We need an outdoor robot that patrols substations on its own: it drives the rounds, reads meters and switch positions, measures the temperature of joints, and goes back to charge. The grid crews do this on foot today, at night and in rain, and they miss things. Plan on 100 a year. Parts and labour should stay under €25,000 each, sensors included, and I won't spend more than €30,000 on tooling in all.

The lanes are concrete and packed gravel. It has to fit 600 mm gates, turn round in a 1.2 m lane, be no longer than 1 m and stay under 1.4 m high wherever it looks, because of the live gear overhead. Give it 80 mm of clearance underneath, 1 m/s, and 10 degree ramps, where it must also stand with the power off. Aim for 70 kg. It should look all round without ever having to unwind, and from 25 degrees down to 50 degrees up. It lives outside all year, so IP54, with clear optics in rain and frost. Our chargers and spares are 36 V. I want 5 hours on a charge at an average of 300 W. The docks are already built: two sprung contacts, 26 mm apart, that press upward, work between 90 and 105 mm above the floor and give 20 A. If it touches anybody while manoeuvring it must stop by itself, and there must be a stop button.

We're a mid-sized special-machine builder. In house or close by we have milling, turning, grinding, sheet metal, welding, printing and painting. We also have regular suppliers for castings, forgings, mouldings, extrusions, gears, rubber, electronics and cable sets.

## Design

## What a round asks of the machine

My first mass estimate is 80 kg, above the 70 kg aim, so I size everything for 80 kg.

- **Turning on the spot.** With friction of 0.8, each tyre can hold 0.8 × 80 × 9.81 / 4 = 157 N. Wheels 412 mm apart on a 380 mm wheelbase scrub sideways as they drive. The forward share is 157 / √(1 + (206/190)²) = 106 N, or 16 N m at a radius of 150 mm.
- **A 10 degree ramp.** 80 × 9.81 × sin 10° = 136 N, or 5.1 N m a wheel. Turning sets the drive size.
- **Driving into a post.** The tyres slip at 4 × 157 = 630 N, and one corner of the bumper bracket may take it all, so the bracket's leg is 290 mm wide to resist the twist.

## Choices that set the layout

| Question | Taken | Alternative | Why it loses |
|---|---|---|---|
| Turning | Four driven wheels that skid | Both axles steered by 30° | It turns about a point 190 / tan 30° = 329 mm off its middle. The tail's outer corner then sweeps 2 × √((329 + 220)² + 439²) = 1,406 mm, in a lane of 1,200 |
| Height of the cameras | Fixed turret | Lifting mast | The raised head already reaches 1,197 mm, so a mast could add only 200 mm |
| Looking all round | Slip ring | Cable loop | It has to unwind |
| Holding the head | Worm gear | Planetary gear | It needs a brake on each axis |
| Covers | Printed | Injection moulded | 19 kinds of cover would share €30,000, about €1,600 a mould |

## Four wheels that scrub

A 200 W frameless motor gives 0.64 N m. Through a 40:1 planetary gearbox at 90 % that is 23 N m a wheel against the 16 needed. The motor could peak at 46, but the gearbox is rated at 40. At 3,000 rpm the 300 mm tyre runs at 1.18 m/s. A planetary gearbox runs backward, so a spring-applied brake of 0.6 N m sits on each motor and holds about 24 N m at the wheel.

Scrubbing also tips the wheel. 157 N at 150 mm plus 196 N of weight at 19 mm makes 27 N m, and bearings 22 mm apart feel up to 1.4 kN. The axle therefore has two 6204 bearings in a housing of its own, and the gearbox only turns it. The tyre is flat-free and bonded on: 46 N m over a seat 203 mm across and 68 mm wide is 0.01 MPa of shear.

The wheels aren't sprung. On uneven ground a wheel can go light. With the weight on two, turning asks 32 N m of each, over the rated 23: how long the motors stand that has to be worked out before release.

## Battery low, electronics above it

The backbone is a tub of 3 mm folded aluminium, 300 mm wide, with the motors under its floor. The 17 kg battery lies inside and slides out at the rear. Its door carries the four wheel drivers and is their heat sink. A flat tray closes the tub and holds the computer, switchgear and main board. Over it a folded deck carries the laser scanner and the turret frame, so the covers bear none of the head's weight.

36 V × 50 Ah is 1,800 Wh, or 6 hours at 300 W. Two nickel-plated copper pads under the nose, 26 mm between centres and 96 mm above the floor, meet the dock. An ideal diode keeps them dead when it drives.

## A head that keeps its aim

Pan and tilt each have a drive of the same design: a 42 mm servo motor, a 4:1 belt and a stock 60:1 worm set. 0.125 N m × 240 at 40 % gives 12 N m; the head asks about 5.6 N m by estimate. The worm's lead angle is 4.1°, so it locks itself. A play of 0.05 mm at the wheel's 37.5 mm radius is 0.08°, or 13 mm at 10 m.

The tilt driver sits in the neck, so no motor phase crosses the slip ring. Tilt runs from -30° to +60°; a rubber-sleeved pin in an arc of each cheek ends it.

## Sun, rain and frost

Most cover joints that open have 3 mm foam in a 2 mm gap. The head has a bare aluminium lid, and a painted hood stands 8 mm above it with air between, so the sun heats the hood and not the lid. Foil heaters are to keep frost off both windows, and a wiper clears the daylight one.

## When it touches somebody

Contact edges at front and rear stop a straight run at creep, 0.1 m/s, to which the sensors slow it near anything. Of their 12 mm of travel, 3 go to switching, 2.5 to delay and 0.7 to stopping. As drawn, an edge bars only the way toward it in all four wheel drivers. When the robot turns on the spot, two wheels drive away from the edge that is touched, and can turn it further. The edge relay must be rewired so that either edge bars both directions. The robot will then stand, with 5.8 mm of travel left, until the edge is free. It won't back away by itself: held against a post, it will have to be pushed back by hand with the brake release switch on. The stop button cuts torque in all six drivers.

## How the pieces are made

| Pieces | Material | Process | What it asks of the shape |
|---|---|---|---|
| Nose, tail, bumper, turret, neck and head covers; hub caps | ASA | Filament printing; all but the caps painted | 3 mm walls; large covers split to fit the printer, then pinned and bonded |
| Hull, hood, lid, tub, tray, deck, frames | 5052-H32 | Laser cut, mostly folded | Clinch nuts where thin sheet needs a thread |
| Motor and bearing housings, hubs | 6061-T6 | Turned | Round bodies, drilled patterns |
| Drive plates, uprights, cheeks, worm blocks | 6061-T6 | Milled | Pockets with round corners |
| Axles, rotor and worm shafts | 42CrMo4 | Turned, ground | Ground bearing seats |
| Pan spindle, tilt shaft | Stainless 303 | Turned, ground | Bores for the leads |
| Rims | A356 | Sand cast, turned | 2° draft, 4 mm walls; a solid billet would weigh 7 kg |
| Charge block, tilt caps | Acetal | Milled, turned | Plain solids |

Motors, gearboxes, worm sets, bearings, sensors, cameras, battery and switchgear are bought.

## Leads that turn with the head

The slip ring uses 21 of its 24 ways. The head's leads end in one plug, 7 mm across, which passes down the right cheek and through the hollow tilt shaft into the neck. Each wheel motor has a single hybrid cable that unplugs.

## Building it, and getting in again

The tub is welded and coated first. Then come the wheel drives, bumper, loaded tray, deck with turret frame, nose, turret roof, neck and head. Hull, scanner, the turret's other covers, battery, door, wheels and tail follow, and all of these come off again with the head in place. The tail is the hatch to fuses and switchgear.

## Check against the brief

| Target | Verdict |
|---|---|
| 600 mm gate | Met with the head facing ahead: about 525 mm over the shoulders |
| 1 m long | Met: 887 mm over the contact edges |
| Under 1.4 m | Met: 1,197 mm at the worst tilt |
| Turn in 1.2 m | Met: the rear edge's corners sweep 0.98 m |
| 80 mm clearance | Met: 96 mm under the charging pads |
| 70 kg | Missed: about 80 kg by estimate. A 42 Ah battery would still last 36 × 42 / 300 = 5 hours when new, but saves only 17 × 8 / 50 = 2.7 kg. Question to the buyer: will 80 kg do? |
| 1 m/s | Met: 1.18 m/s |
| 10° ramp, also unpowered | Met: 5.1 N m needed; 23 driven, 24 braked |
| All round; 25° down, 50° up | Met: endless; 30° and 60° |
| 36 V, 5 hours at 300 W | Met when new and warm: 6 hours. Age and frost may take only 17 %, which isn't shown. Below 0 °C the cells can't be charged, so the pack needs a heater, which the model lacks |
| Dock | Met: 26 mm apart, 96 mm high, 20 A behind a 30 A fuse. The tyres may sink and wear 6 mm before the pads must be raised; to be measured |
| Stop on touch | Missed in part: a touched edge doesn't yet stop a turn on the spot. The sides have no contact edge, so a touch there while it turns doesn't stop it. The outer 25 mm or so of each shoulder has none ahead of it either, nor has the outer 40 mm or so of each side when it reverses; both rely on sensors. Before release, contact edges must also cover both sides and the corners, within the 600 mm gate. At 20 mm deep they make it 525 + 2 × 20 = 565 mm wide, which leaves 17.5 mm a side. Still to be worked out: how they turn the corners, where they part so that hull and tail still come off, how their leads get in, and whether it steers through a gate with so little room. The model doesn't have them yet: its contact edges are only at front and rear |
| Stop button | Met: on the tail, through both channels of the safety relay |
| IP54, clear optics | To be tested. The thermal window has no wiper: if rain stays on it under the hood, it needs one too |
| €25,000, tooling €30,000 | Not costed; printed covers, folded sheet and stock worm gears serve it. Parts, labour and the rims' pattern must be priced before release |
| Patrol alone, read meters, measure joints | Not shown: cameras and scanner are aboard; software and reading distances are still to be proved |

Other weak spots: at full tilt on squashed buffers the head's tail clears the turret by only about 4 mm, by estimate; if tolerances take that, the stop arcs must end sooner, as only 50° is asked. The tilt shaft has 1 mm of metal under its right keyway, whose strength at the drive's 24 N m peak is still to be calculated. The printed covers cost hand work in filling and painting.

design.py (build123d, millimetres) builds the pieces and their assembly, and ends with product, the parts list, where each made piece names the folder of its shop programs. Its other words: bodies: what moves as one, the first standing still; joins: how the copies of a body hold; joints: a tree, each at 0 in the pose drawn; couples: gears, screws, belts and cables; rolls: how it runs on the floor; cables: drawn only; order: each copy with the way it comes from, and how far; show: about six seconds of the product at work; along: threaded on before the wire is fixed; yearly: how many are made in a year; spec: the ratings, loads, sizes and flows of such a product; drives: what moves each axis; tools: tool points with their payload. Part 1 of 6:

FILE: design.py
import functools
import math

from build123d import *

# Frame: the nose looks along -y; the origin lies on the floor, midway between the four wheels.

# ---- Axes
WHEELBASE, AXLE_Z = 380, 150
PAN_Y, NECK_Z, TILT_Z = 58, 790, 860
PAN, TILT = -37, 36
TILT_DOWN, TILT_UP = -30, 60  # from level; the buffers touch 0.5 further on and are solid after 2.3, before the head's tail can meet the turret

# ---- Body: each facet is named by three of its corners, on the +x side
WALL, HULL_T = 3, 2
DECK_Z, SKIRT_Z, TAIL_Y, NOSE_X = 528, 310, 325, 158
HIP = (260, 0, 385)  # where shoulder, flank and skirt meet
HULL = [
    [(0, 0, DECK_Z), (100, 0, DECK_Z), (0, 100, DECK_Z)],  # deck
    [(137, -150, DECK_Z), (104, 300, DECK_Z), (228, 0, 486)],  # deck slope
    [(228, 0, 486), (219, 320, 482), HIP],  # flank
    [HIP, (250, 325, 410), (254, -52, SKIRT_Z)],  # skirt
]
HULL_SEAM = [(-52, SKIRT_Z), HIP[1:], (-88, 486), (-88, 560)]  # y, z of the hull's front edge
SKIRT_RAIL, SKIRT_RAIL_T, SKIRT_RAIL_Y = (274, 23, 18), 1.5, 162  # length, foot and leg of the angle that holds each skirt against the tray's seal
SKIRT_SCREW, SKIRT_SLOT = (15, 125), 8  # from the skirt and from the rail's middle; the tray's slots run along the skirt
BONNET = [[(0, -358, 447), (100, -358, 447), (0, -180, DECK_Z)], [(158, -351, 448), (234, -240, 481), (135, -180, 524)]]
BROW = [[(0, -359, 447), (40, -359, 447), (0, -359, 400)], [(40, -359, 447), (158, -350, 447), (40, -359, 400)]]
LIP = [
    [(0, -359, 404), (40, -359, 404), (0, -391, 332)],  # the slope under the lamps
    [(40, -359, 404), (40, -391, 332), (150, -383, 332)],
    [(0, -391, 332), (100, -391, 332), (0, -340, 314)],  # its underside
]
CHIN = [
    [(0, -302, 250), (50, -302, 250), (0, -318, 320)],
    [(51, -302, 250), (51, -280, 250), (66, -312, 296)],
]
CHIN_WING = [  # on each side it blends the chin into the lip
    [(42, -338, 314), (114, -338, 314), (68, -314, 293)],
    [(114, -338, 314), (114, -300, 314), (68, -314, 293)],
    [(42, -338, 314), (42, -300, 314), (68, -314, 293)],
]
SHOULDER = [
    [(258, -212, 496), HIP, (242, -348, 256)],  # side
    [(236, -371, 322), (247, -220, 494), (258, -212, 496)],  # bevel
    [(155, -400, 343), (236, -371, 322), (247, -220, 494)],  # front slope
    [(155, -400, 343), (236, -371, 322), (145, -395, 292)],  # front
    [(145, -395, 292), (241, -361, 272), (135, -366, 247)],  # underside
    [(195, -195, 530), (258, -212, 496), (165, -284, 473)],  # top, front
    [(195, -195, 530), (258, -212, 496), (262, -110, 507)],  # top
    [(195, -195, 530), (165, -284, 473), (176, -190, 508)],  # top, inner
    [HIP, (0, *HIP[1:]), (260, *HULL_SEAM[2])],  # rear
    [(155, -400, 343), (145, -395, 292), (120, -350, 315)],  # inner
]
SHOULDER_X, SHOULDER_Z = 118, 247
SONAR_WEDGE = [
    BROW[1],
    BONNET[1],
    [(208, -346, 442), (222, -345, 370), (236, -240, 481)],
]
ARCH = [(-342, SHOULDER_Z + 4), (-265, SKIRT_Z + 2), (20, SKIRT_Z + 2), (20, 200), (-342, 200)]  # y, z round the front tyre
LAMP_POCKET = [
    [(0, -310, 0), (100, -310, 0), (0, -310, 100)],  # back
    [(0, -374, 366), (100, -374, 366), (0, -310, 383)],  # floor
    [(148, -356, 0), (128, -310, 0), (148, -356, 100)],  # outer cheek
]
POCKET_X, POCKET_Z = (25, 147), 433
TAIL = [
    [(0, TAIL_Y, DECK_Z), (100, TAIL_Y, DECK_Z), (0, 425, 490)],
    [(0, 425, 490), (100, 425, 490), (0, 415, 420)],
    [(0, 415, 420), (100, 415, 420), (0, 345, 404)],
]
TAIL_WALL_Y, TAIL_Z = 348, 292
TAIL_NOTCH = (158, 357.5)  # half width and top of the way to the battery door
REAR_EDGE, REAR_SONAR, REAR_DROP = (220, 438), (140, 427, 469), (214, 383)  # half length and z; x, y, z; x, y: they guard it in reverse
BAY_X, BAY_Y, LAP, SEAM_GAP, BOND_LINE = 232, -290, 15, 0.8, 0.1  # the shell is open below and behind BAY_Y; printed pieces lap under the hull
SEAL_GAP, SQUEEZE = 2, 1  # foam strips are 3 thick, and are drawn a third into what they press on
NOSE_WINDOW = [(-345, 240), (-320, 340), (-320, 444), (-175, 503), (-50, 503), (-50, 240)]  # through the flanges that join nose and shoulders
DECK_OPENING = [(58, -202), (110, -156), (110, -70), (84, -70), (84, 165)]  # under the turret
LAMP_X, LAMP_Z, LAMP_D = 62, 408, 40
SONAR_X, SONAR_Z, SONAR_D = 188, 427, 22
BEACON_Y, ANTENNA_FOOT, ANTENNA_LEAN, ANTENNA_L = -272, (165, 215), (8, 25), 290  # lean: outward, backward
BEACON_DOME = (50, 12, 22)  # diameter, rim, crown
DROP_SENSOR, DROP_SIZE = (192, 258), (45, 14, 14)
BUTTON_X, BUTTON_Y, BUTTON_D = (42, -42, 90, -90), 402, 22.3  # main switch, stop, reset and brake release; IEC 60947-5-1 panel hole
PAD_X, PAD_Y = 212, (-262, -70)  # where the nose stands on the tray
TAIL_GAP, TAIL_PAD, TAIL_LUG = 2, (125, 330), (60, 301)  # the tail is the hatch to fuses and switchgear
FAN, FAN_AT, FAN_FRAME, DRAIN = (50, 22), (160, 382), 56, (165, 330, 4)  # filter fan and outlet under the tail's overhang, and the tray's drains
NOSE_PIN_AT, TIP_PIN_AT = [(-320, 453), (-120, 510), (-333, 420), (-355, 290)], [(180, -372), (225, -335)]  # pins that locate the bonded seams
TAIL_PIN_AT, BUMPER_PIN_AT, TURRET_PIN_AT, HEAD_PIN_AT = [(350, 509), (339, 385)], [(-345, 214), (-402, 177)], [(212.5, 570), (177.5, 730)], (123, 124)
SONAR_COLLAR, DROP_FRAME, LAMP_COLLAR = (28.4, 33, 2), 3, (49, 1.5)
BROW_MITRE = [[(0, -359, 447), (40, -359, 447), (0, -335, 432)], [(40, -359, 447), (158, -350, 447), (40, -335, 432)]]  # between bonnet and front panel
TIP_SEAM = [(155, -400, 343), (236, -371, 322), (245, *ARCH[1])]  # between a shoulder and its tip
SILL_X, SILL_Y, SILL_HOLE = 226, -312, (188, -330, 345)  # inner edges of the flanges on that seam, and the way for the drop sensor's lead
SHOULDER_TURN = 56  # a shoulder is printed on its side, across the bed from corner to corner

# ---- Bumper
BUMPER_Z, BUMPER_EDGE_Z, BUMPER_BACK, BUMPER_REAR = 143, 167, -354, -296
BUMPER_PLAN = [(0, -428), (130, -399), (236, -364)]  # the face that carries the contact edge
EDGE_H, EDGE_DEPTH = 24, 20  # a hollow contact edge, which switches after 3 and gives 12 in all
BUMPER = [
    [(0, -436, 169), (130, -406, BUMPER_EDGE_Z), (99, -366, 210)],
    [(130, -406, BUMPER_EDGE_Z), (236, -370, 165), (99, -366, 210)],
    [(0, -428, 168), (0, -366, 210), (99, -366, 210)],
    [(99, -366, 210), (99, BUMPER_BACK, 210), (236, -364, 169)],
]
BUMPER_NECK = [
    [(0, -366, 210), (99, -366, 210), (0, -302, 249)],
    [(99, -366, 210), (51, -302, 249), (99, -366, 100)],
]

# ---- Turret
TURRET_Z, BROW_Z, TURRET_FRONT, TURRET_SEAM, ROOF_Z, COVER_GAP = 786, 775, -212, -60, 754, 0.4  # behind the seam and under the roof, the cover draws off backward
TURRET = [
    [(0, TURRET_FRONT, 515), (60, TURRET_FRONT, 515), (0, TURRET_FRONT, 755)],  # front
    [(69, TURRET_FRONT, 515), (121, -165, 535), (47, TURRET_FRONT, 755)],  # front corner
    [(121, -165, 535), (130, -80, 532), (97, -160, 755)],  # cheek
    [(130, -80, 532), (128, 145, 520), (105, -55, 755)],  # side
    [(128, 145, 520), (100, 225, 528), (104, 108, 755)],  # rear corner
    [(0, 228, 528), (100, 228, 528), (0, 172, TURRET_Z)],  # rear
    [(0, TURRET_FRONT, 755), (47, TURRET_FRONT, 755), (0, -150, BROW_Z)],  # brow
    [(47, TURRET_FRONT, 755), (97, -160, 755), (30, -150, BROW_Z)],  # brow corner
    [(0, -150, BROW_Z), (30, -150, BROW_Z), (0, -60, TURRET_Z)],  # roof, front
    [(97, -160, 755), (105, -55, 755), (78, -60, TURRET_Z)],  # roof, front side
    [(105, -55, 755), (104, 108, 755), (84, 60, TURRET_Z)],  # roof, side
    [(0, 0, TURRET_Z), (100, 0, TURRET_Z), (0, 100, TURRET_Z)],  # roof
]
SLOT = [(-260, 640), (-85, 640), (-66, 655), (-66, 713), (-90, 728), (-260, 728)]  # y, z of the scanner's slot
SLOT_BEVEL = [(110, -66, 655), (110, -66, 713), (80, -82, 655)]  # its rear wall slants in toward the scanner
BADGE_Z, BADGE_D, BROW_SONAR = 591, 60, (-219, 752)
SCANNER_Y, SCANNER_R, SCANNER_BACK, SCANNER_Z = -118, 78, -38, (540, 645, 725)  # foot, sill and top of a 190 degree outdoor scanner
SCANNER_HOOD_Y = SCANNER_Y + 24  # its optics hood ends here
TURRET_SCREW_X, TURRET_SCREW_Z, TURRET_BOSS = 62, (570, 700), 33  # from behind
EAVES_X = 95  # beyond this the roof is solid over its flange
BROW_SCREW, BROW_LUG_Z, TURRET_FOOT = (45, -72, 783.5), 775.5, (93, -48, DECK_Z + 5)  # the front cover comes off by four screws, with the head in place
SCANNER_PLATE, SCANNER_PLATE_T = [(102, -156), (102, -92), (60, -92), (14, -46)], 4  # screwed down from above; shims under it level the scanner
SCANNER_FEET, SCANNER_PLATE_X, SCANNER_PLATE_Y = [(-50, -138), (50, -138), (0, -58)], 92, (-146, -101)

# ---- Neck and head, measured from the tilt axis
NECK_FOOT, NECK_PLATE_T, NECK_X = NECK_Z - TILT_Z, 15, 87
NECK_PLAN = [(56, -102), (88, -60), (102, -20), (102, 45), (88, 87), (62, 98)]
NECK_POCKETS, NECK_POCKET_DEPTH, NECK_POCKET_CORNER = [(0, -68, 104, 44), (0, 62, 116, 32), (56, -6, 20, 70), (-56, -6, 20, 70)], 9, 6.5  # x, y, width, length
NECK_CONNECTOR, NECK_CONNECTOR_AT = (24, 12, 12), (-6, -39)  # behind the neck's front cover, which comes off with the head in place
HARNESS_PLUG, PLUG_NOSE = (7, 12), (6.2, 4)  # all the head's leads end in this one plug, which is led down the cheek and through the shaft
NECK = [
    [(0, -98, -55), (50, -98, -55), (0, -68, 33)],  # front
    [(54, -98, -55), (NECK_X, -58, -55), (50, -68, 33)],  # front corner
    [(0, -68, 33), (50, -68, 33), (0, -35, 56)],  # top, front
    [(0, 0, 56), (50, 0, 56), (0, 50, 56)],  # top
    [(0, 40, 56), (50, 40, 56), (0, 69, 38)],  # top, rear
    [(0, 69, 38), (50, 69, 38), (0, 86, -55)],  # rear
]
FACE_Y, HEAD_TOP, HEAD_WAIST, HEAD_FOOT, HEAD_SEAM, HOOD_TIP = -197, 198, 132, 39, 72, -273
CHEEK_X, CHEEK_R, CAP_D = (93, 113), 42, 76
HEAD = [
    [(0, 0, HEAD_TOP), (100, 0, HEAD_TOP), (0, 100, HEAD_TOP)],  # top
    [(110, 0, HEAD_TOP), (110, 100, HEAD_TOP), (131, 0, HEAD_WAIST)],  # upper side
    [(131, 0, HEAD_WAIST), (131, 100, HEAD_WAIST), (CHEEK_X[1], 0, HEAD_FOOT)],  # lower side
]
RECESS_Y, RECESS_Z, HOOD_T, HOOD_EDGE = -118, 87, 1.5, 129  # the neck swings in a recess between the cheeks
LID_T, LID_Y, LID_EDGE, HOOD_AIR = 1.5, (-188, 71), 164, 8  # a lid shuts the head; the hood stands on pillars over it, and air passes between them
HEAD_INSET = (HOOD_T + HOOD_AIR + LID_T, HOOD_T + 4)  # of the housing's top and sides under the hood's outside
WAIST_RIB_Z, TAIL_RIB_X, RIB_DRAIN = 134, 103, 4  # ribs close the gap at the hood's lower and rear edges; rain runs out between them
HEAD_CHIN, HEAD_TIP = [(FACE_Y, 55), (-118, 53), (-108, HEAD_FOOT)], (168, 146)  # y, z
HEAD_TAIL = [
    [(131, HEAD_SEAM, HEAD_WAIST), (110, 116, HEAD_TOP), (88, *HEAD_TIP)],
    [(131, HEAD_SEAM, HEAD_WAIST), (CHEEK_X[1], HEAD_SEAM, HEAD_FOOT), (88, *HEAD_TIP)],
    [(0, 116, HEAD_TOP), (100, 116, HEAD_TOP), (0, *HEAD_TIP)],
    [(0, HEAD_SEAM, HEAD_FOOT), (100, HEAD_SEAM, HEAD_FOOT), (0, *HEAD_TIP)],
]

CHEEK_FRONT, TONGUE_X, TONGUE_Y = -108, 107, (-45, 35)
CHEEK_POCKET, CHEEK_POCKET_DEPTH, CHEEK_CORNER = [(-88, 33), (-22, 33), (-42, -8)], 15, 5.5
CAP_BORE, CAP_DEPTH, HEAD_CABLE_X, HEAD_CABLE_D, SHAFT_BORE = 44, 7, 100, 10, 11
STOP_R, STOP_PIN_D, STOP_D, STOP_TRACK, STOP_DEPTH = 32, 10, 12, 12.6, 7  # a rubber-sleeved pin in an arc of each cheek
CHEEK_SCREW_Z, CHEEK_THREAD_Z = 20, 22  # an M6 set screw in the left cheek takes up the play of the keys
WINDOW_X, WINDOW_Z, WINDOW_D, WINDOW_T, WINDOW_SEAT, WINDOW_BORE = 65, 124, 66, 3, 67, 56
SPOT_Z, SPOT_D, WIPER_Z, WIPER_D, MIC_AT, MIC_D, BOND = 87, 42, 165, 7, (-62, 172), 10, 0.2
FACE_FRONT, FACE_T, FACE_SCREW_Z = -195, 8, (66, 160)
CAM_TRAY_X, CAM_TRAY_Y, CAM_TRAY_Z, CAM_TRAY_T, TRAY_BUSH = 112, (-150, 62), RECESS_Z + WALL + SEAL_GAP, 5, 12
TRAY_GASKET, GASKET_W = [(96, -121.5), (96, -57), (CAM_TRAY_X, -57), (CAM_TRAY_X, 47)], 5  # round the heat sinks and the cheeks
LID_GASKET_Y, LID_GASKET_Z, HEAD_OPENING, HEAD_VENT_Y = (-184, 68), 168, (105, (-162, 47)), 92
CAMERA, CAMERA_Y = (50, 58), -116
SINK_W, SINK_L, SINK_BASE, SINK_FIN, SINK_FINS, SINK_X, SINK_Y = 80, 60, 4, (2.4, 22), 8, 42, -86
HEAD_BOARD, HEAD_BOARD_Y = (110, 80), 10
VIDEO_SERVER, VIDEO_SERVER_Y = (70, 46, 26), -88  # between the cameras
BLOWER, BLOWER_SPOT, BLOWER_PITCH = (40, 10), (68, -56), 35  # it stirs the head's air past cameras, tray and lid
HEATER = (57, 69, 0.4)  # a foil ring behind each window keeps mist and frost off it
BOND_LUG, BARREL_Z, FACE_BOND_DEPTH = (6.5, 12, 3), 1.7, 5  # ring, length and barrel of the lugs that bond the head to the chassis
FACE_BOND_DRILL = 6  # leaves 1.2 of the face plate under the drill's point

# ---- Wheel drive, along its axis from the robot's middle plane
MOTOR_D, STATOR_D, TIE_PCD, SOCKET_R, LEAD_PCD, LEAD_BUSH = 76, 60, 68, 20.5, 49.5, (5, 6, 9)  # bush: bore, hole, length
SOCKET_AXIS, PLUG_X = 17, (14, 62)  # the angled socket's barrel over the cap; both ends of its plug
CAP_Z, BRAKE_Z, SHIELD_Z, HOUSING_Z, STATOR_Z, REDUCER_Z, PLATE_Z, FLANGE_Z = 42, 52, 66, 72, 79, 112, 150, 160
ROTOR_BEARING_Z, AXLE_BEARING_Z, CLIP_Z, SEAL_Z = (71, 104), (158, 180), 194, 199
WEB_Z, HUB_END, AXLE_END, WHEEL_PCD, PILOT_D = (220, 226), 228, 248, 64, 40
WHEEL_RATIO = 40
MOTOR_CAP = [(0, CAP_Z), (MOTOR_D, CAP_Z, 0.5), (MOTOR_D, 68, 0.3), (58, 68, 0.5), (58, 46), (0, 46)]
END_SHIELD = [(18, SHIELD_Z), (57.95, SHIELD_Z, 0.5), (57.95, 68), (MOTOR_D, 68, 0.3), (MOTOR_D, HOUSING_Z, 0.3), (STATOR_D, HOUSING_Z), (STATOR_D, 75, 0.5),
              (28, 75), (28, 77, 0.3), (22, 77, 0.5), (22, 70.5), (18, 70.5)]
MOTOR_HOUSING = [(60.05, HOUSING_Z, 0.6), (MOTOR_D, HOUSING_Z, 0.3), (MOTOR_D, REDUCER_Z, 0.3), (49.96, REDUCER_Z), (49.96, 114, 0.5), (18, 114), (18, 110),
                 (22, 110), (22, 104, 0.5), (56, 104), (56, 102), (60.05, 102)]
K5 = 0.008  # a ground bearing seat is so much over the ring's bore
ROTOR_SHAFT = [(0, 52.5), (8, 52.5, 0.5), (8, 71), (10 + K5, 71, 0.3), (10 + K5, 77), (13, 77, 0.3), (13, 104, 0.3), (10 + K5, 104), (10 + K5, 110, 0.3), (8, 110), (8, 124, 0.5), (0, 124)]
ROTOR_FLAT, ROTOR_FLATS = 3.5, ((52.5, 66), (112, 124))
BEARING_HOUSING = [(42, 147.5, 0.5), (55.96, 147.5, 0.5), (55.96, FLANGE_Z), (88, FLANGE_Z, 0.5), (88, 168, 0.5), (58, 168), (58, 206, 1), (47, 206, 0.8),
                   (47, CLIP_Z + 1.85), (49.5, CLIP_Z + 1.85), (49.5, CLIP_Z), (47, CLIP_Z), (47, 158), (42, 158)]  # DIN 472 groove
AXLE = [(0, 128.5), (16, 128.5, 0.5), (16, 157), (20 + K5, 157, 0.8), (20 + K5, 172), (26, 172, 0.3), (26, 180, 0.3), (20 + K5, 180), (20 + K5, CLIP_Z - 1), (19.98, CLIP_Z),
        (19.98, HUB_END - 1, 0.8), (9.4, HUB_END - 1), (9.4, HUB_END + 2), (12, HUB_END + 2), (12, AXLE_END, 1.2), (0, AXLE_END)]
AXLE_KEYS = ((5, 5, 18, 16, 138.5), (6, 6, 22, 20, 214))  # DIN 6885: width, height, length, shaft, middle
HUB_SEAL, CARRIER_DEPTH, WHEEL_WASHER = (30, 47, 7), 22, (8.7, 13.5, 2.5)
HUB = [(20.02, CLIP_Z, 0.6), (HUB_SEAL[0], CLIP_Z, 1), (HUB_SEAL[0], 208), (82, 208, 0.5), (82, WEB_Z[0], 0.5), (39.95, WEB_Z[0]), (39.95, HUB_END, 1), (20.02, HUB_END, 0.6)]
HUB_HOLE_D, HUB_HOLE_PCD = 13, 60  # they lighten the flange between its bolts
DRIVE_PLATE_T, DRIVE_PLATE_R, DRIVE_PLATE_W, DRIVE_PLATE_H, DRIVE_BORE = 10, 46, 100, 145, 56
DRIVE_SCREW_X, DRIVE_SCREW_Y, DRIVE_WINDOW = 38, (72, 132), (44, 30, 118)
DRIVE_RELIEF_Y, DRIVE_RELIEF = 82, 4  # beside the tyre the plate is thinner, which leaves 10 for grit and run-out
TYRE_D, TYRE_Z, RIM_D, RIM_Z, RIM_WALL, RIM_DRAFT = 300, (166, 246), 203, (168, 244), 4, 2  # ETRTO 203 seat
RIM_FLANGE = (211, 4)  # diameter, thickness
GLUE_GROOVE, GLUE_GROOVES = (6, 0.5), (-22, 0, 22)  # width and depth; they keep their glue as the tyre is stretched on
RIM_SEAT, RIM_RIBS, RIM_RIB = 90, 8, (5, 56, 9)  # thickness, inner radius, height
TREAD_GROOVES, TREAD_NOTCHES = (-21, -7, 7, 21), 48
HUB_CAP = [(4.5, AXLE_END), (58, AXLE_END), (96, 226.5), (104, 226.5), (104, 228), (62, 256), (54.4, 256), (54.4, 254), (4.5, 254)]
HUB_BADGE_D, BADGE_T = 54, 2  # the screw is bonded in under the badge, and the cap is spun on by hand

# ---- Chassis
SHEET_T, TRAY_T, BRACKET_T = 3, 2, 5
TUB_X, TUB_Y, TUB_Z, TUB_FLANGE = 150, (-285, 315), (200, 362), 180
END_T, WELD_LAND, APRON_Z = (5, 4), 6, 156  # the tub's front and rear wall stand out for a fillet weld, and reach down to carry the bumper and the grips
GRIP, GRIP_X, GRIP_Z = (100, 26), 85, 181  # slots in the rear wall for a hand, a sling or a tow rope
DOOR_OPENING, DOOR_Z, DOOR_SCREW_X, DOOR_SCREW_Z, DOOR_Y = (248, 137), 278.5, 140, (222, 279, 336), TUB_Y[1] + SEAL_GAP
TRAY_PLAN = [(242.2, -294), (251.6, -24), (252.4, -10), (239.4, 318), (238, 326), (237.4, 341.5)]  # it follows nose, hull and tail at TRAY_GAP
TRAY_Z = TUB_Z[1] + TRAY_T
TRAY_GAP, TRAY_SEAL = 3.5, (5, 6, 6)  # the seal's reach beyond the tray, its height, its foot under the tray
FRAME_SCREW_X, TRAY_SCREW_Y, DECK_SCREW_Y = 167, (-235, 299), (-135, 20, 175)
DECK_X, DECK_Y, DECK_TOP, DECK_FOOT = 108, (-165, 205), DECK_Z - HULL_T, 26
HULL_SCREW_X, HULL_SCREW_Y = 93, (-10, 70, 150)
TOWER_X, TOWER_Y, TOWER_FLANGE, TOWER_SCREW_X, TOWER_SCREW_Y = 80, (10, 150), 28, 64, (24, 122)
BATTERY, BATTERY_Y, BATTERY_PIN_D, BATTERY_SCREW_Y = (220, 340, 130), -8, 8, 110
BATTERY_HANDLE, BATTERY_STRAP, BATTERY_SOCKET_Z = (120, 40, 10), (25, 200, 3), 320
RUNNER, RUNNER_X, RUNNER_HOLE_D, BATTERY_STOP, BATTERY_PIN_Z = (15, 8), 75, 8, (180, 30, 3), 19  # the stop is an angle: length, leg, wall
GUIDE_T, GUIDE_H, GUIDE_PLAY, GUIDE_FLARE = 2, 22, 1, 50  # side rails, which flare to the width of the door
DRIVER, DRIVER_X = (56, 100, 30), (90, 30)  # front and rear wheels' drivers, all on the battery door
MOTOR_INLET, EDGE_INLET_Z, TUB_VENT = (130, 60), 228, (0, 300)  # the vent lies behind the chin
BUMPER_LEG, BUMPER_TAB = (145, 190), (75, 26, 280)  # half width and top of the bracket's leg; middle, width and top of its two tabs beside the chin
BUMPER_SCREW_AT, SLING_SLOT = [(130, 173), (BUMPER_TAB[0], 173), (BUMPER_TAB[0], 268)], (108, -326, 44, 22)  # x, z; x, y, length, width
BUMPER_BOSSES = [(-175, -368), (175, -368), (-70, -390), (70, -390)]
CHARGE_X, CHARGE_Y, CHARGE_Z, CHARGE_STEP = (29, 40), (-260, -208), (98, 135), 112
CONTACT, CONTACT_X, CONTACT_Y, CONTACT_STUD_Y = (18, 44, 4), 13, -234, -222
CONTACT_NUT, NUT_RECESS, LUG_T, LUG_X, LUG_H = (4, 7, 3.2), (10, 4), 0.8, 9, 16  # one nut clamps the stud to its pad and two clamp the lug: no plastic lies in either joint
HANGER_Y, HANGER_SCREW_X = (-260, -232), 53
RAIL_Y, RAIL_L, RAIL_SCREW_X, RAIL_STOP = 272, 425, 130, (8, 36)  # EN 60715 rail, 35 x 7.5
RAIL_UNITS = {  # width and height, side by side toward +x
    "Radio": (30, 88), "Charge diode": (32, 76), "Charge fuse": (18, 62), "Fuse holder": (22, 62), "Contactor": (44, 76), "Precharge module": (18, 76), "Precharge relay": (18, 76),
    "Terminal block": (50, 46), "Control fuse": (18, 62), "Safety relay": (24, 88), "Edge relay": (22, 88), "Branch fuse": (18, 88), "Converter": (60, 88), "Network switch": (28, 88),
}
RAIL_WIDTHS = [width for width, high in RAIL_UNITS.values()]
RAIL_X = {name: sum(RAIL_WIDTHS[:k]) + (RAIL_WIDTHS[k] - sum(RAIL_WIDTHS)) / 2 for k, name in enumerate(RAIL_UNITS)}
TRAY_UNITS, UNIT_FLANGE = {"Computer": ((0, -15), (170, 130, 60)), "Inertial unit": ((0, -118), (44, 44, 22))}, (14, 3)
HEAD_DRIVER, HEAD_DRIVER_Z, TILT_DRIVER_Y = (64, 40, 20), 590, -68  # one in the turret for pan, one in the neck for tilt
MAIN_BOARD, MAIN_BOARD_Y, BOARD_T, BOARD_INSET, STANDOFF = (160, 100), 130, 1.6, 5, 8
MAIN_PLUGS = {  # x, y on the board
    "supply": (62, 41), "computer": (46, 41), "radio": (32, 41), "switch": (18, 41), "scanner": (4, 41), "turret": (-10, 41), "head": (-24, 41), "CAN drives": (-44, 41), "CAN turret": (-60, 41),
    "left lamp": (62, -41), "right lamp": (50, -41), "beacon": (38, -41), "middle sonar": (22, -41), "left sonar": (9, -41), "right sonar": (-4, -41), "turret sonar": (-17, -41),
    "left drop": (-30, -41), "right drop": (-43, -41), "serial": (-60, -41),
    "rear right drop": (15, -21), "rear right sonar": (28, -21), "rear left sonar": (41, -21), "rear left drop": (54, -21),
}
HEAD_PLUGS = {"supply": (-34, 31), "video server": (-12, 31), "zoom camera": (36, -31), "thermal camera": (-41, -31), "lamp": (-18, -31), "wiper": (8, -31), "blower": (47, -17), "heaters": (38, 31)}
GROMMET, BIG_GROMMET, TRAY_GROMMET_AT, GLAND_HOLE, LARGE_GLAND_HOLE = (6.4, 3), (32, 26), (131, 218), 12.2, 16.2  # grommets: hole, bore

# ---- Worm drive, the same for pan and tilt: the output turns about Z, the worm lies along X, the mounting face is z = 0.
# Worm and wheel are stock gears, greased for life. Their flanks bear 175 MPa at 12 N m and 250 at 24, of 425 allowed (ISO/TR 14521); the play is 0.08 degrees
MODULE, WHEEL_TEETH, WORM_D, PRESSURE_ANGLE, BACKLASH = 1.25, 60, 17.5, 20, 0.05
LEAD, WHEEL_D = math.pi * MODULE, MODULE * WHEEL_TEETH  # a lead angle of 4.1 degrees: it locks itself
WORM_Y, WORM_Z, WHEEL_FACE, WORM_L = -(WHEEL_D + WORM_D) / 2, 46, 12, 28
WHEEL_KEY = (8, 7, 18, 25)  # DIN 6885
WORM_WHEEL = [(25.02, 26, 0.6), (42, 26, 0.5), (42, 40), (WHEEL_D + 3 * MODULE, 40), (WHEEL_D + 3 * MODULE, 52), (25.02, 52, 0.6)]
WHEEL_SCREW_Z = 35  # a set screw on the key takes up its play
WORM_HUB, WORM_PIN_Z = (12, 26.5), 20.5
WORM = [(8.02, -WORM_L / 2, 0.3), (WORM_D + 2 * MODULE, -WORM_L / 2, 3), (WORM_D + 2 * MODULE, WORM_L / 2, 3), (WORM_HUB[0], WORM_L / 2), (*WORM_HUB, 0.3), (8.02, WORM_HUB[1], 0.3)]
WORM_SHAFT = [(0, -31), (8 + K5, -31, 0.5), (8 + K5, -24), (11.5, -24, 0.3), (11.5, -WORM_L / 2, 0.3), (8 + K5, -WORM_L / 2), (8 + K5, 33.5), (7.98, 34.5), (7.98, 52, 0.5), (0, 52)]
WORM_SHIM, PULLEY_FLAT, PULLEY_FLAT_Z = (16, 21.9, 0.5), 0.5, (38, 53)  # the pulleys' set screws bear on flats
BLOCK_X, BLOCK_GAP, BLOCK_FLOOR, BLOCK_SEAT = 34, 24, 30, -31
WORM_BLOCK = [(-62, 0), (-43, 0), (-43, 33), (-32, 33), (-32, 65), (-62, 65)]
BLOCK_SCREW, BLOCK_DOWEL_X, MOTOR_PLATE_SCREW = (14, -52.5), 27, [(-55, 32), (-55, 60), (-38, 60)]
MOTOR_PLATE, MOTOR_PLATE_T = ((-67, -26), (26, 116)), 3
HEAD_MOTOR, HEAD_MOTOR_Z, HEAD_MOTOR_HOLES = (42, 61), WORM_Z + 48.4, 31  # NEMA 17 face; the distance suits a 176 mm belt
PULLEY_TEETH, PULLEY_X, BELT_W = (60, 15), 38.5, 6

# ---- Pan bearing, from the underside of the pan plate.
PAN_PLATE_Z, PAN_PLATE_T, PAN_PLATE_X, PAN_PLATE_Y, PAN_PCD = 768, 10, 79, (-60, 78), 73
PAN_HOUSING = [(55, -32, 0.5), (84, -32, 1), (84, 0, 0.5), (62, 0, 0.6), (62, -26), (55, -26)]
PAN_SEAL = (45, 55, 7)  # its land is also the spindle's shoulder, flat to 43: a 7007 asks an abutment of 40
SPINDLE_THREAD, SPINDLE_FLANGE = (-61, -53.5, -51), (14, 22)  # start and end of the M25 x 1.5, end of its relief
SPINDLE = [(12, -77, 0.5), (20, -77, 0.5), (20, SPINDLE_THREAD[0]), (25, SPINDLE_THREAD[0], 1), (25, SPINDLE_THREAD[1]), (22.6, SPINDLE_THREAD[1]), (22.6, SPINDLE_THREAD[2]),
           (25, SPINDLE_THREAD[2]), (25, -25), (35 + K5, -25, 0.8), (35 + K5, 2), (PAN_SEAL[0], 2, 1), (PAN_SEAL[0], SPINDLE_FLANGE[0]), (70, SPINDLE_FLANGE[0], 0.5), (70, SPINDLE_FLANGE[1], 0.5),
           (29.96, SPINDLE_FLANGE[1]), (29.96, 25, 0.5), (12, 25, 1)]
SPINDLE_PCD, SPINDLE_ANGLES, SPINDLE_KEY_Z = 54, (75, 135, 225, 285), -39  # uneven: the neck goes on one way only
ROOF_SCREWS = [(-52, -52), (52, -52), (-66, 22), (66, 22)]
ARM_Z, ARM_X, ARM_SCREW, ENCODER_PCD = -78, 32, (24, -49), 40
ARM_HOLE_D = 5.5  # the encoder centres the arm on the spindle; the arm's screws have room for that, and are tightened last
ENCODER_HUB, ENCODER_SCREW_Z = (32, 1, 16), 13  # diameter and both ends, from the encoder's foot
RING_STUB = (9, 1, 9)  # the slip ring's rotor, from the arm: a rubber sleeve turns it, so that it takes no side load
PAN_SHIM = (50, 61.9, 0.5)  # over the outer rings, so that the bearings' width doesn't move the worm wheel
PAN_PILOT, NECK_PILOT, NECK_BORE = 2 + PAN_SHIM[2], (30, 4), 16
SKIRT_D, SKIRT_GROOVE = (78, 84), (74, 88, 5)
ROOF_GASKET = (84, 94, PAN_PLATE_T + SEAL_GAP)  # inside, outside and top of the ring that leads what passes the rain lip to the pan seal

# ---- Tilt bearing.
UPRIGHT_X, UPRIGHT = (69, 84), [(-52, -55), (64, -55), (64, 34), (-16, 34)]
UPRIGHT_BEVEL = [(64, -30), (24, 34)]  # the right one carries no worm block, and loses that corner
UPRIGHT_SCREW_Y, UPRIGHT_DOWEL_Y, NECK_SCREW = (-24, 40), (-10, 24), ((-40, 56), -45)
SHAFT_X, SHAFT_COLLAR, SHAFT_GROOVES, CLIP_W = 110, (12, 17), ((23.9, 43, 25), (19, CHEEK_X[1] - CAP_DEPTH, 20)), 1.3  # DIN 471: groove, its start, shaft
WHEEL_GROOVE, CHEEK_GROOVE = ([(over, z), (d, z), (d, z + CLIP_W), (over, z + CLIP_W)] for d, z, over in SHAFT_GROOVES)
SHAFT_END = [(25, UPRIGHT_X[0] - 1), (23.5, UPRIGHT_X[0]), (20, UPRIGHT_X[0]), *CHEEK_GROOVE, (20, SHAFT_X, 0.8)]
TILT_SHAFT = [(SHAFT_BORE, -SHAFT_X, 0.5), *((d, -z, *edge) for d, z, *edge in SHAFT_END[::-1]), (25, SHAFT_COLLAR[0]), *((30, z, 0.3) for z in SHAFT_COLLAR), (25, SHAFT_COLLAR[1]),
              *WHEEL_GROOVE, *SHAFT_END, (0, SHAFT_X), (0, -12), (SHAFT_BORE, -12)]
TILT_SEAL, HUB_BORE = (20, 30, 5), 20.02
CHEEK_KEY, CHEEK_KEY_X, WHEEL_KEY_X, SHAFT_SLOT = (6, 6, 12, 20), 100, 30, (-28, 30)
CHEEK_KEYWAY, CHEEK_KEYWAY_X = (6, 6, 24, 20), 103  # it runs out of the shaft's end, so that a square-ended key bears over the whole hub
CAP_SPIGOT, CAP_GROOVE_D, CAP_GROOVE = 43.8, 40.8, (-2, -4.7)  # an O-ring 40 x 2 holds and seals it, squeezed 20 %
CAP_RELIEF = (66, 1.5)  # under the rim, for fingertips or a plastic lever
TILT_CAP = [(0, 0), (0, 5), (CAP_D, 5, 2), (CAP_D, CAP_RELIEF[1]), CAP_RELIEF, (CAP_RELIEF[0], 0), (CAP_SPIGOT, 0), (CAP_SPIGOT, CAP_GROOVE[0]), *((CAP_GROOVE_D, z) for z in CAP_GROOVE),
            (CAP_SPIGOT, CAP_GROOVE[1]), (CAP_SPIGOT, 0.5 - CAP_DEPTH, 0.6), (32, 0.5 - CAP_DEPTH), (32, 0)]

# ---- Standard parts
PITCH = {2: 0.4, 3: 0.5, 4: 0.7, 5: 0.8, 6: 1.0, 8: 1.25, 12: 1.5, 16: 1.5}
CLEAR = {2: 2.4, 3: 3.4, 4: 4.5, 5: 5.5, 6: 6.6, 8: 9.0}
COUNTERBORE = {3: 6, 4: 8, 5: 10, 6: 11}
CLINCH = {3: (4.2, 6.3, 1.5), 4: (5.4, 7.9, 2), 5: (6.4, 8.7, 2), 6: (8.7, 11, 4)}  # shank, body, height
KEY_DEPTH = {5: 3.0, 6: 3.5, 8: 4.0}
B6900, B6204, B608, B6804, B7007 = (10, 22, 6), (20, 47, 14), (8, 22, 7), (20, 32, 7), (35, 62, 14)  # bearings: bore, outside, width
LEAD_IN, TIGHT, PIN_TIGHT = 0.5, 0.02, 0.03  # chamfer of a seat; interference of a pressed ring or dowel, and of a stop pin
EDGE_BREAK = 0.3  # on the cut edges of sheet that a hand meets and that is too large for the tumbler
NYLON_WASHER = (4.3, 9, 0.8)
INSERT, INSERT_SEAT, STANDOFF_D = (4, 5, 8), (5, 10), 7.1  # M4 heat-set insert, without its knurl, and its hole; M5 clinch standoff
SEAM_PIN, SEAM_PIN_HOLE = (3, 8), 3.2


# ==== Shapes that many pieces share
BASE = (Align.CENTER, Align.CENTER, Align.MIN)
HANGING = (Align.CENTER, Align.CENTER, Align.MAX)


def slab(x, y, z):
    """A block between two values on each axis; one number for x is a half width."""
    x = x if isinstance(x, tuple) else (-x, x)
    return Solid.make_box(x[1] - x[0], y[1] - y[0], z[1] - z[0], Plane((x[0], y[0], z[0])))


def facet(corners, inside):
    """The plane through three corners, looking away from a point inside."""
    a, b, c = map(Vector, corners)
    normal = (b - a).cross(c - a).normalized()
    return Plane(a, z_dir=normal if normal.dot(a - Vector(inside)) > 0 else -normal)


def faceted(block, facets, inside, wall=0.0, both=True):
    """A block with facets sliced off it, on both sides or on +x alone; wall sets them back."""
    with BuildPart() as body:
        add(block)
        for corners in facets:
            for side in (1, -1) if both else (1,):
                plane = facet([(side * x, y, z) for x, y, z in corners], (side * inside[0], *inside[1:]))
                split(bisect_by=plane.offset(-wall), keep=Keep.BOTTOM)
    return body.part


def across(outline, x0, x1=None, grow=0.0):
    """A side view (y, z) extruded along x."""
    x0, x1 = (-x0, x0) if x1 is None else (x0, x1)
    with BuildPart() as body:
        with BuildSketch(Plane.YZ.offset(x0)):
            Polygon(*outline, align=None)
            if grow:
                offset(amount=grow, kind=Kind.INTERSECTION)
        extrude(amount=x1 - x0, dir=(1, 0, 0))
    return body.part


def gussets(part, leg=2, sharper_than=70):
    """Strips that fill a piece's sharp inside corners."""
    strips, faces_at = [], {}
    for face in part.faces():
        for edge in face.edges().filter_by(GeomType.LINE):
            faces_at.setdefault(edge, []).append(face)
    for edge, faces in faces_at.items():
        a, b = (face.normal_at(edge @ 0.5) for face in (faces[0], faces[-1]))
        if a.get_angle(b) > 180 - sharper_than and part.is_inside(edge @ 0.5 + a * 0.1):
            toes = [edge @ 0 + (v - u * u.dot(v)).normalized() * leg - u * 0.5 for u, v in ((a, b), (b, a))]
            strips.append(Solid.extrude(Face(Wire.make_polygon([*toes, edge @ 0 - (a + b).normalized()])), edge @ 1 - edge @ 0))
    return strips


def both_sides(half):
    """An outline from its +x half."""
    return [*half, *((-x, y) for x, y in reversed(half) if x)]


def upright(outline, z0, z1, grow=0.0):
    """A plan (x, y) extruded along z."""
    with BuildPart() as body:
        with BuildSketch(Plane.XY.offset(z0)):
            Polygon(*outline, align=None)
            if grow:
                offset(amount=grow, kind=Kind.INTERSECTION)
        extrude(amount=z1 - z0, dir=(0, 0, 1))
    return body.part


def broken(profile):
    """A turned profile as (radius, z), with its chamfers drawn out."""
    corners, out = [Vector(p[0] / 2, p[1]) for p in profile], []
    for k, (corner, given) in enumerate(zip(corners, profile)):
        ways = (corners[k - 1], corners[(k + 1) % len(corners)]) if len(given) > 2 else ()
        out += [corner + (other - corner).normalized() * given[2] for other in ways] or [corner]
    return [(p.X, p.Y) for p in out]


def turned(profile):
    with BuildPart() as body:
        with BuildSketch(Plane.XZ):
            Polygon(*broken(profile), align=None)
        revolve(axis=Axis.Z)
    return body.part


def ring(bore, d, z0, z1, edge=0.0):
    cut = (edge,) if edge else ()
    inner = cut if bore else ()
    return turned([(bore, z0, *inner), (d, z0, *cut), (d, z1, *cut), (bore, z1, *inner)])


def bent(line, t, plane, start, end, radius=None):
    """A strip of sheet along a middle line; the inner radius is one thickness, unless given."""
    radius = radius or t
    line = [Vector(*p) for p in line]
    ways = [(b - a).normalized() for a, b in zip(line, line[1:])]
    pairs = list(zip([ways[0], *ways], [*ways, ways[-1]]))
    mitres = [Vector(-(a + b).Y, (a + b).X) * (t / 2 / (1 + a.dot(b))) for a, b in pairs]
    with BuildPart() as strip:
        with BuildSketch(plane.offset(start)) as section:
            Polygon(*(p + m for p, m in zip(line, mitres)), *(p - m for p, m in zip(line[::-1], mitres[::-1])), align=None)
            for p, m, (a, b) in list(zip(line, mitres, pairs))[1:-1]:
                inward = m if a.cross(b).Z > 0 else -m
                fillet(section.vertices().sort_by_distance(p + inward)[0], radius)
                fillet(section.vertices().sort_by_distance(p - inward)[0], radius + t)
        extrude(amount=end - start, dir=plane.z_dir)
    return strip.part


def strip_across(line, t, y0, y1):
    """A bent strip drawn in x, z."""
    return bent(line, t, Plane.XZ, -y1, -y0)


# ==== Places: each looks out of its face along its own z, so one list serves a hole and its screw
UP, DOWN, RIGHT, LEFT, FRONT, BACK = (0, 0, 1), (0, 0, -1), (1, 0, 0), (-1, 0, 0), (0, -1, 0), (0, 1, 0)
SIDES = (1, -1)
HOME = Location()
FLIP = Rot(180, 0, 0)


def at(point, way=UP):
    return Plane(point, z_dir=way).location


def polar(d, angle):
    return d / 2 * math.cos(math.radians(angle)), d / 2 * math.sin(math.radians(angle))


def circle_of(count, d, z, way=UP, start=0):
    return [at((*polar(d, start + 360 * k / count), z), way) for k in range(count)]


def pairs(x, ys, z, way=UP):
    return [at((side * x, y, z), way) for y in ys for side in SIDES]


def sunk(places, depth):
    return [place * Pos(0, 0, -depth) for place in places]


def behind(places, depth):
    """The same places on the far face of a wall."""
    return [place * Pos(0, 0, -depth) * FLIP for place in places]


def on(frames, places):
    return [frame * place for frame in frames for place in places]


def up_by(frames, *heights):
    return on(frames, [Pos(0, 0, z) for z in heights])


def on_facet(corners, inside, point, way, side=1):
    """Where a line through a point meets a facet."""
    flip = lambda p: (side * p[0], *p[1:])
    plane, point, way = facet([flip(c) for c in corners], flip(inside)), Vector(flip(point)), Vector(way)
    point += way * ((plane.origin - point).dot(plane.z_dir) / way.dot(plane.z_dir))
    return Plane(point, x_dir=Vector(RIGHT) - plane.z_dir * plane.z_dir.X, z_dir=plane.z_dir).location


def holes(places, d, depth):
    with Locations(*places):
        Cylinder(d / 2, depth, align=HANGING, mode=Mode.SUBTRACT)


def tapped(places, d, depth):
    """Blind threads, drilled three pitches deeper."""
    holes(places, d, depth)
    holes(places, d - PITCH[d], depth + 3 * PITCH[d])


def dowel_holes(places, d, depth):
    """Blind and reamed, with the drill's point."""
    holes(places, d, depth)
    with Locations(*behind(places, depth)):
        Cone(d / 2 - 0.1, 0, 0.28 * d, align=BASE, mode=Mode.SUBTRACT)


def pinned(places):
    holes(sunk(places, -SEAM_PIN[1] / 2 - 0.5), SEAM_PIN_HOLE, SEAM_PIN[1] + 1)


def seat(places, d, depth):
    """A bore with its lead-in."""
    holes(places, d, depth)
    with Locations(*places):
        Cone(d / 2, d / 2 + LEAD_IN, LEAD_IN, align=HANGING, mode=Mode.SUBTRACT)


def counterbored(places, d, deep, depth):
    holes(places, COUNTERBORE[d], deep)
    holes(places, CLEAR[d], depth)


def countersunk(places, d, depth):
    holes(places, CLEAR[d], depth)
    with Locations(*places):
        Cone(CLEAR[d] / 2, 1.12 * d + 0.1, 1.12 * d + 0.1 - CLEAR[d] / 2, align=HANGING, mode=Mode.SUBTRACT)


def sheet_side(faces):
    """The largest of these faces, with the bends and flanges that run on from it."""
    side = [faces.sort_by(SortBy.AREA)[-1]]
    for face in side:
        for edge in face.edges():
            side += [f for f in faces if f not in side and edge in f.edges() and f.normal_at(edge @ 0.5).dot(face.normal_at(edge @ 0.5)) > 0.999]
    return side


def cut_edges(blank):
    """The outline and the openings of a sheet piece, on both its sides: each edge with its face."""
    front = sheet_side(blank.faces())
    faces = front + sheet_side(blank.faces() - front)
    edges = [edge for face in faces for edge in face.edges()]
    return {edge: face for face in faces for edge in face.edges() if edges.count(edge) == 1 and not edge.is_closed}


def deburred(blank):
    with BuildPart() as sheet:
        add(blank)
        chamfer(list(cut_edges(sheet.part)), EDGE_BREAK)
    return sheet.part


def windows(places, width, height, depth, radius=10):
    with BuildSketch(*(Plane(place) for place in places), mode=Mode.PRIVATE) as opening:
        RectangleRounded(width, height, radius)
    for face, place in zip(opening.sketch.faces(), places):
        extrude(face, amount=-depth, dir=Plane(place).z_dir, mode=Mode.SUBTRACT)


def wall(point, way):
    """A place on an upright wall, its y upward."""
    return Plane(point, x_dir=Vector(UP).cross(Vector(way)), z_dir=way).location


def key_seat(key, z):
    """Where a key lies in a shaft along Z: on its +x side."""
    return Plane((key[3] / 2 - KEY_DEPTH[key[0]], 0, z), x_dir=UP, z_dir=RIGHT).location


def keyway(key, z):
    with BuildSketch(Plane(key_seat(key, z)), mode=Mode.PRIVATE) as slot:
        SlotOverall(key[2], key[0])
    extrude(slot.sketch, amount=key[1], mode=Mode.SUBTRACT)


def shaft_flat(d, z):
    """What is taken off a shaft along Z, on its -x side."""
    return slab((-d, PULLEY_FLAT - d / 2), (-d, d), z)


def keyway_top(key):
    """From the axis to the floor of a hub's keyway."""
    return key[3] / 2 - KEY_DEPTH[key[0]] + key[1] + 0.3


def hub_keyway(key, z0, z1):
    return slab((0, keyway_top(key)), (-key[0] / 2, key[0] / 2), (z0, z1))


# ---- Frames of the moving parts
CORNERS = {"front left": (1, -1), "front right": (-1, -1), "rear left": (1, 1), "rear right": (-1, 1)}
DRIVES = [wall((0, end * WHEELBASE / 2, AXLE_Z), (side, 0, 0)) for side, end in CORNERS.values()]
PAN_AT = Pos(0, PAN_Y, PAN_PLATE_Z)
SPINDLE_AT = PAN_AT * Rot(0, 0, PAN)
NECK_AT = Pos(0, PAN_Y, TILT_Z) * Rot(0, 0, PAN)
HEAD_AT = NECK_AT * Rot(-TILT, 0, 0)
SHAFT_AT = HEAD_AT * Rot(0, 90, 0)
TILT_MOUNT = Plane((UPRIGHT_X[0], 0, 0), x_dir=DOWN, z_dir=LEFT).location
WORM_DRIVES = [PAN_AT * FLIP, NECK_AT * TILT_MOUNT]
WHEEL_TURNS = (-PAN, TILT)
WORM_AXIS = Plane((0, WORM_Y, WORM_Z), x_dir=BACK, z_dir=RIGHT).location
MOTOR_AXIS = Pos(0, 0, HEAD_MOTOR_Z - WORM_Z) * WORM_AXIS
WORMS = [drive * WORM_AXIS * Rot(0, 0, -WHEEL_TEETH * turn) for drive, turn in zip(WORM_DRIVES, WHEEL_TURNS)]
HEAD_MOTORS = on(WORM_DRIVES, [MOTOR_AXIS])

# ---- Wheel drive
TIE_SCREWS = circle_of(6, TIE_PCD, FLANGE_Z + 8, start=30)
CAP_SCREWS = circle_of(4, TIE_PCD, CAP_Z, DOWN, 45)
BRAKE_SCREWS = circle_of(3, 35, BRAKE_Z, DOWN, 30)
SENSOR_SCREWS = circle_of(2, 19, BRAKE_Z - 2, DOWN)
SOCKET_HOLE = [at((0, SOCKET_R, CAP_Z), DOWN)]
MOTOR_SOCKETS = [Plane(hole.position, x_dir=(0, -end, 0), z_dir=(-side, 0, 0)).location for hole, (side, end) in zip(on(DRIVES, SOCKET_HOLE), CORNERS.values())]
MOTOR_PLUGS = on(MOTOR_SOCKETS, [at((0, 0, SOCKET_AXIS), RIGHT)])
LEAD_HOLES = [at((*polar(LEAD_PCD, 90 - side * 12), SHIELD_Z), DOWN) for side in SIDES]  # for the phases, and for the Hall sensors

WHEEL_BOLTS, HUB_HOLES = circle_of(4, WHEEL_PCD, WEB_Z[1], start=45), circle_of(4, HUB_HOLE_PCD, WEB_Z[0])
DRIVE_SCREWS = pairs(DRIVE_SCREW_X, DRIVE_SCREW_Y, FLANGE_Z)
LOWER_DRIVE_SCREWS, UPPER_DRIVE_SCREWS = DRIVE_SCREWS[:2], sunk(DRIVE_SCREWS[2:], DRIVE_RELIEF)

# ---- Chassis
FLOOR_Z = TUB_Z[0] + SHEET_T
TRAY_SCREWS = pairs(FRAME_SCREW_X, TRAY_SCREW_Y, TRAY_Z)
DECK_SCREWS = pairs(FRAME_SCREW_X, DECK_SCREW_Y, TRAY_Z + SHEET_T)
DECK_END_SCREWS = pairs(70, (DECK_Y[0] - DECK_FOOT + 10, DECK_Y[1] + DECK_FOOT - 10), TRAY_Z + SHEET_T)
HULL_SCREWS = pairs(HULL_SCREW_X, HULL_SCREW_Y, DECK_Z)
TOWER_SCREWS = pairs(TOWER_SCREW_X, TOWER_SCREW_Y, DECK_TOP - SHEET_T, DOWN)
SCANNER_SCREWS = [at((x, y, DECK_TOP), DOWN) for x, y in SCANNER_FEET]
SCANNER_PLATE_SCREWS = pairs(SCANNER_PLATE_X, SCANNER_PLATE_Y, DECK_TOP + SCANNER_PLATE_T)
RUNNER_Z, RUNNER_Y = FLOOR_Z + RUNNER[1], (BATTERY_Y - BATTERY[1] / 2, TUB_Y[1] - END_T[1])
BATTERY_SCREWS = pairs(RUNNER_X, (BATTERY_SCREW_Y,), TUB_Z[0], DOWN)
BATTERY_FEET = sunk(BATTERY_SCREWS, RUNNER_Z - TUB_Z[0])
BATTERY_PINS = [at((side * RUNNER_X, 0, BATTERY_PIN_Z), FRONT) for side in SIDES]
BATTERY_STOP_AT = Pos(0, RUNNER_Y[0], FLOOR_Z) * Rot(0, 0, 180)
DOOR_AT = wall((0, DOOR_Y, DOOR_Z), BACK)
DOOR_SCREWS = [at((side * DOOR_SCREW_X, DOOR_Y + SHEET_T, z), BACK) for z in DOOR_SCREW_Z for side in SIDES]
DOOR_STANDOFFS = sunk(DOOR_SCREWS, SHEET_T + SEAL_GAP + END_T[1])
BUMPER_SCREWS = [at((side * x, TUB_Y[0] - BRACKET_T, z), FRONT) for x, z in BUMPER_SCREW_AT for side in SIDES]
BUMPER_COVER_SCREWS = [at((x, y, BUMPER_Z - BRACKET_T), DOWN) for x, y in BUMPER_BOSSES]
HANGER_SCREWS = pairs(HANGER_SCREW_X, (sum(HANGER_Y) / 2,), TUB_Z[0] - SHEET_T, DOWN)
CHARGE_SCREWS = pairs(26, (sum(HANGER_Y) / 2,), CHARGE_Z[1] + SHEET_T)
CONTACT_STUDS = pairs(CONTACT_X, (CONTACT_STUD_Y,), CHARGE_Z[0] - 2, DOWN)
PAD_NUTS, BLOCK_NUTS = (pairs(CONTACT_X, (CONTACT_STUD_Y,), z) for z in (CHARGE_Z[0] + CONTACT[2] / 2, CHARGE_Z[1]))
LUGS = [Pos(side * CONTACT_X, CONTACT_STUD_Y, CHARGE_Z[1] + CONTACT_NUT[2]) * Rot(0, 0, 90 - 90 * side) for side in SIDES]
NOSE_SCREWS = pairs(PAD_X, PAD_Y, TUB_Z[1], DOWN)
TAIL_SCREWS = pairs(TAIL_PAD[0], TAIL_PAD[1:], TUB_Z[1], DOWN) + pairs(TAIL_LUG[0], TAIL_LUG[1:], DECK_Z)
RAIL_SCREWS = pairs(RAIL_SCREW_X, (RAIL_Y,), TRAY_Z + 1)
DRIVERS = [wall((side * DRIVER_X[end > 0], DOOR_Y, DOOR_Z), FRONT) for side, end in CORNERS.values()]
HEAD_DRIVER_AT = wall((0, TOWER_Y[1] - SHEET_T, HEAD_DRIVER_Z), FRONT)
UNITS_AT = {name: Pos(*spot, TRAY_Z) for name, (spot, size) in TRAY_UNITS.items()}
MOTOR_GLANDS, FLOOR_GLANDS = pairs(MOTOR_INLET[0], (-MOTOR_INLET[1], MOTOR_INLET[1]), TUB_Z[0], DOWN), pairs(CONTACT_X + LUG_X, (CONTACT_STUD_Y,), TUB_Z[0], DOWN)
EDGE_GLAND, TUB_VENT_AT = at((0, TUB_Y[0], EDGE_INLET_Z), FRONT), at((TUB_VENT[0], TUB_Y[0], TUB_VENT[1]), FRONT)
TRAY_GROMMETS = pairs(TRAY_GROMMET_AT[0], TRAY_GROMMET_AT[1:], TRAY_Z)
NOSE_GROMMETS = pairs(SILL_HOLE[0], SILL_HOLE[1:2], TRAY_Z + WALL)
SKIRT_FEET = sunk([on_facet(HULL[3], (0, 0, 400), (0, SKIRT_RAIL_Y, TRAY_Z), RIGHT, side) for side in SIDES], HULL_T + BOND_LINE)
SKIRT_RAILS = [Plane((foot.origin.X, SKIRT_RAIL_Y, TRAY_Z), x_dir=(foot.z_dir.X, foot.z_dir.Y, 0), z_dir=UP).location for foot in map(Plane, SKIRT_FEET)]
SKIRT_HOLES = [at((-SKIRT_SCREW[0], end * SKIRT_SCREW[1], SKIRT_RAIL_T)) for end in SIDES]
SKIRT_NUTS = on(SKIRT_RAILS, SKIRT_HOLES)
SKIRT_SCREWS = behind(SKIRT_NUTS, SKIRT_RAIL_T + TRAY_T)
TRAY_BOND = Pos(-90, 62, TRAY_Z)


def feet(size, z=0.0):
    """The two tapped holes under a driver."""
    return [at((way * (size[0] / 2 - 8), way * (size[1] / 2 - 8), z), DOWN) for way in SIDES]


def ears(size):
    """The holes in a unit's flanges: four in a large one, two in a small one."""
    return pairs((size[0] + UNIT_FLANGE[0]) / 2, (12 - size[1] / 2, size[1] / 2 - 12) if size[1] > 100 else (0,), UNIT_FLANGE[1])


def board_holes(size, z=0.0):
    return pairs(size[0] / 2 - BOARD_INSET, (BOARD_INSET - size[1] / 2, size[1] / 2 - BOARD_INSET), z)


DRIVER_SCREWS = on(DRIVERS, feet(DRIVER, -SHEET_T))
HEAD_DRIVER_SCREWS = on([HEAD_DRIVER_AT], ears(HEAD_DRIVER))
UNIT_SCREWS = [UNITS_AT[name] * foot for name, (spot, size) in TRAY_UNITS.items() for foot in ears(size)]
MAIN_BOARD_AT = Pos(0, MAIN_BOARD_Y, TRAY_Z + STANDOFF)
HEAD_BOARD_AT = Pos(0, HEAD_BOARD_Y, CAM_TRAY_Z + CAM_TRAY_T + STANDOFF)

# ---- Fittings in the skin
SONARS = [on_facet(BROW[0], (0, 0, 400), (0, 0, SONAR_Z), BACK), *(on_facet(BROW[1], (0, 0, 400), (SONAR_X, 0, SONAR_Z), BACK, side) for side in SIDES)]
TURRET_SONAR = at((0, *BROW_SONAR), FRONT)
HEADLAMPS = [at((side * LAMP_X, LAMP_POCKET[0][0][1], LAMP_Z), FRONT) for side in SIDES]
BEACON_AT = on_facet(BONNET[0], (0, 0, 400), (0, BEACON_Y, 0), UP)
DROP_SENSORS = [on_facet(SHOULDER[4], (200, -250, 400), (DROP_SENSOR[0], 0, DROP_SENSOR[1]), BACK, side) for side in SIDES]
REAR_SONARS = [at((side * REAR_SONAR[0], *REAR_SONAR[1:]), BACK) for side in SIDES]
REAR_DROPS = [on_facet(TAIL[2], (0, 330, 450), (*REAR_DROP, 0), UP, side) * Rot(0, 0, 90) for side in SIDES]
REAR_EDGE_AT = on_facet(TAIL[1], (0, 330, 450), (0, 0, REAR_EDGE[1]), BACK)
BUTTONS = [on_facet(TAIL[0], (0, 330, 450), (x, BUTTON_Y, 0), UP) for x in BUTTON_X]
ANTENNA_FEET = [on_facet(HULL[1], (0, 0, 400), (*ANTENNA_FOOT, 0), UP, side) for side in SIDES]
WHIPS = [Vector(side * math.tan(math.radians(ANTENNA_LEAN[0])), math.tan(math.radians(ANTENNA_LEAN[1])), 1).normalized() for side in SIDES]
ANTENNAS = [Plane(foot.position, x_dir=whip - (up := Plane(foot).z_dir) * whip.dot(up), z_dir=up).location for foot, whip in zip(ANTENNA_FEET, WHIPS)]
KNUCKLE = Pos(0, 0, 12) * Rot(0, WHIPS[0].get_angle(Plane(ANTENNA_FEET[0]).z_dir), 0)
TURRET_SCREWS = [at((side * TURRET_SCREW_X, TOWER_Y[1] + TURRET_BOSS, z), BACK) for z in TURRET_SCREW_Z for side in SIDES]
BADGE_AT = at((0, TURRET_FRONT, BADGE_Z), FRONT)
FANS = [on_facet(TAIL[2], (0, 330, 450), (*FAN_AT, 0), UP, side) for side in SIDES]
NOSE_PINS = [at((side * NOSE_X, y, z), (side, 0, 0)) for side in SIDES for y, z in NOSE_PIN_AT]
TIP_PINS = [on_facet(TIP_SEAM, (200, -350, 250), (*spot, 0), UP, side) for side in SIDES for spot in TIP_PIN_AT]
TAIL_PINS, BUMPER_PINS, TURRET_PINS = ([at((0, y, z), LEFT) for y, z in spots] for spots in (TAIL_PIN_AT, BUMPER_PIN_AT, TURRET_PIN_AT))
HEAD_PINS = [at((side * HEAD_PIN_AT[0], HEAD_SEAM, HEAD_PIN_AT[1]), BACK) for side in SIDES]
BROW_SCREWS, TURRET_FOOT_SCREWS = (pairs(x, (y,), z) for x, y, z in (BROW_SCREW, TURRET_FOOT))
DECK_M5 = [at((place.position.X, place.position.Y, DECK_TOP - SHEET_T), DOWN) for place in HULL_SCREWS + TURRET_FOOT_SCREWS + SCANNER_PLATE_SCREWS]

# ---- Pan, from the underside of its plate
PAN_PLATE_SCREWS = pairs(TOWER_SCREW_X, [y - PAN_Y for y in TOWER_SCREW_Y], PAN_PLATE_T)
PAN_HOUSING_SCREWS = circle_of(4, PAN_PCD, PAN_PLATE_T, start=45)
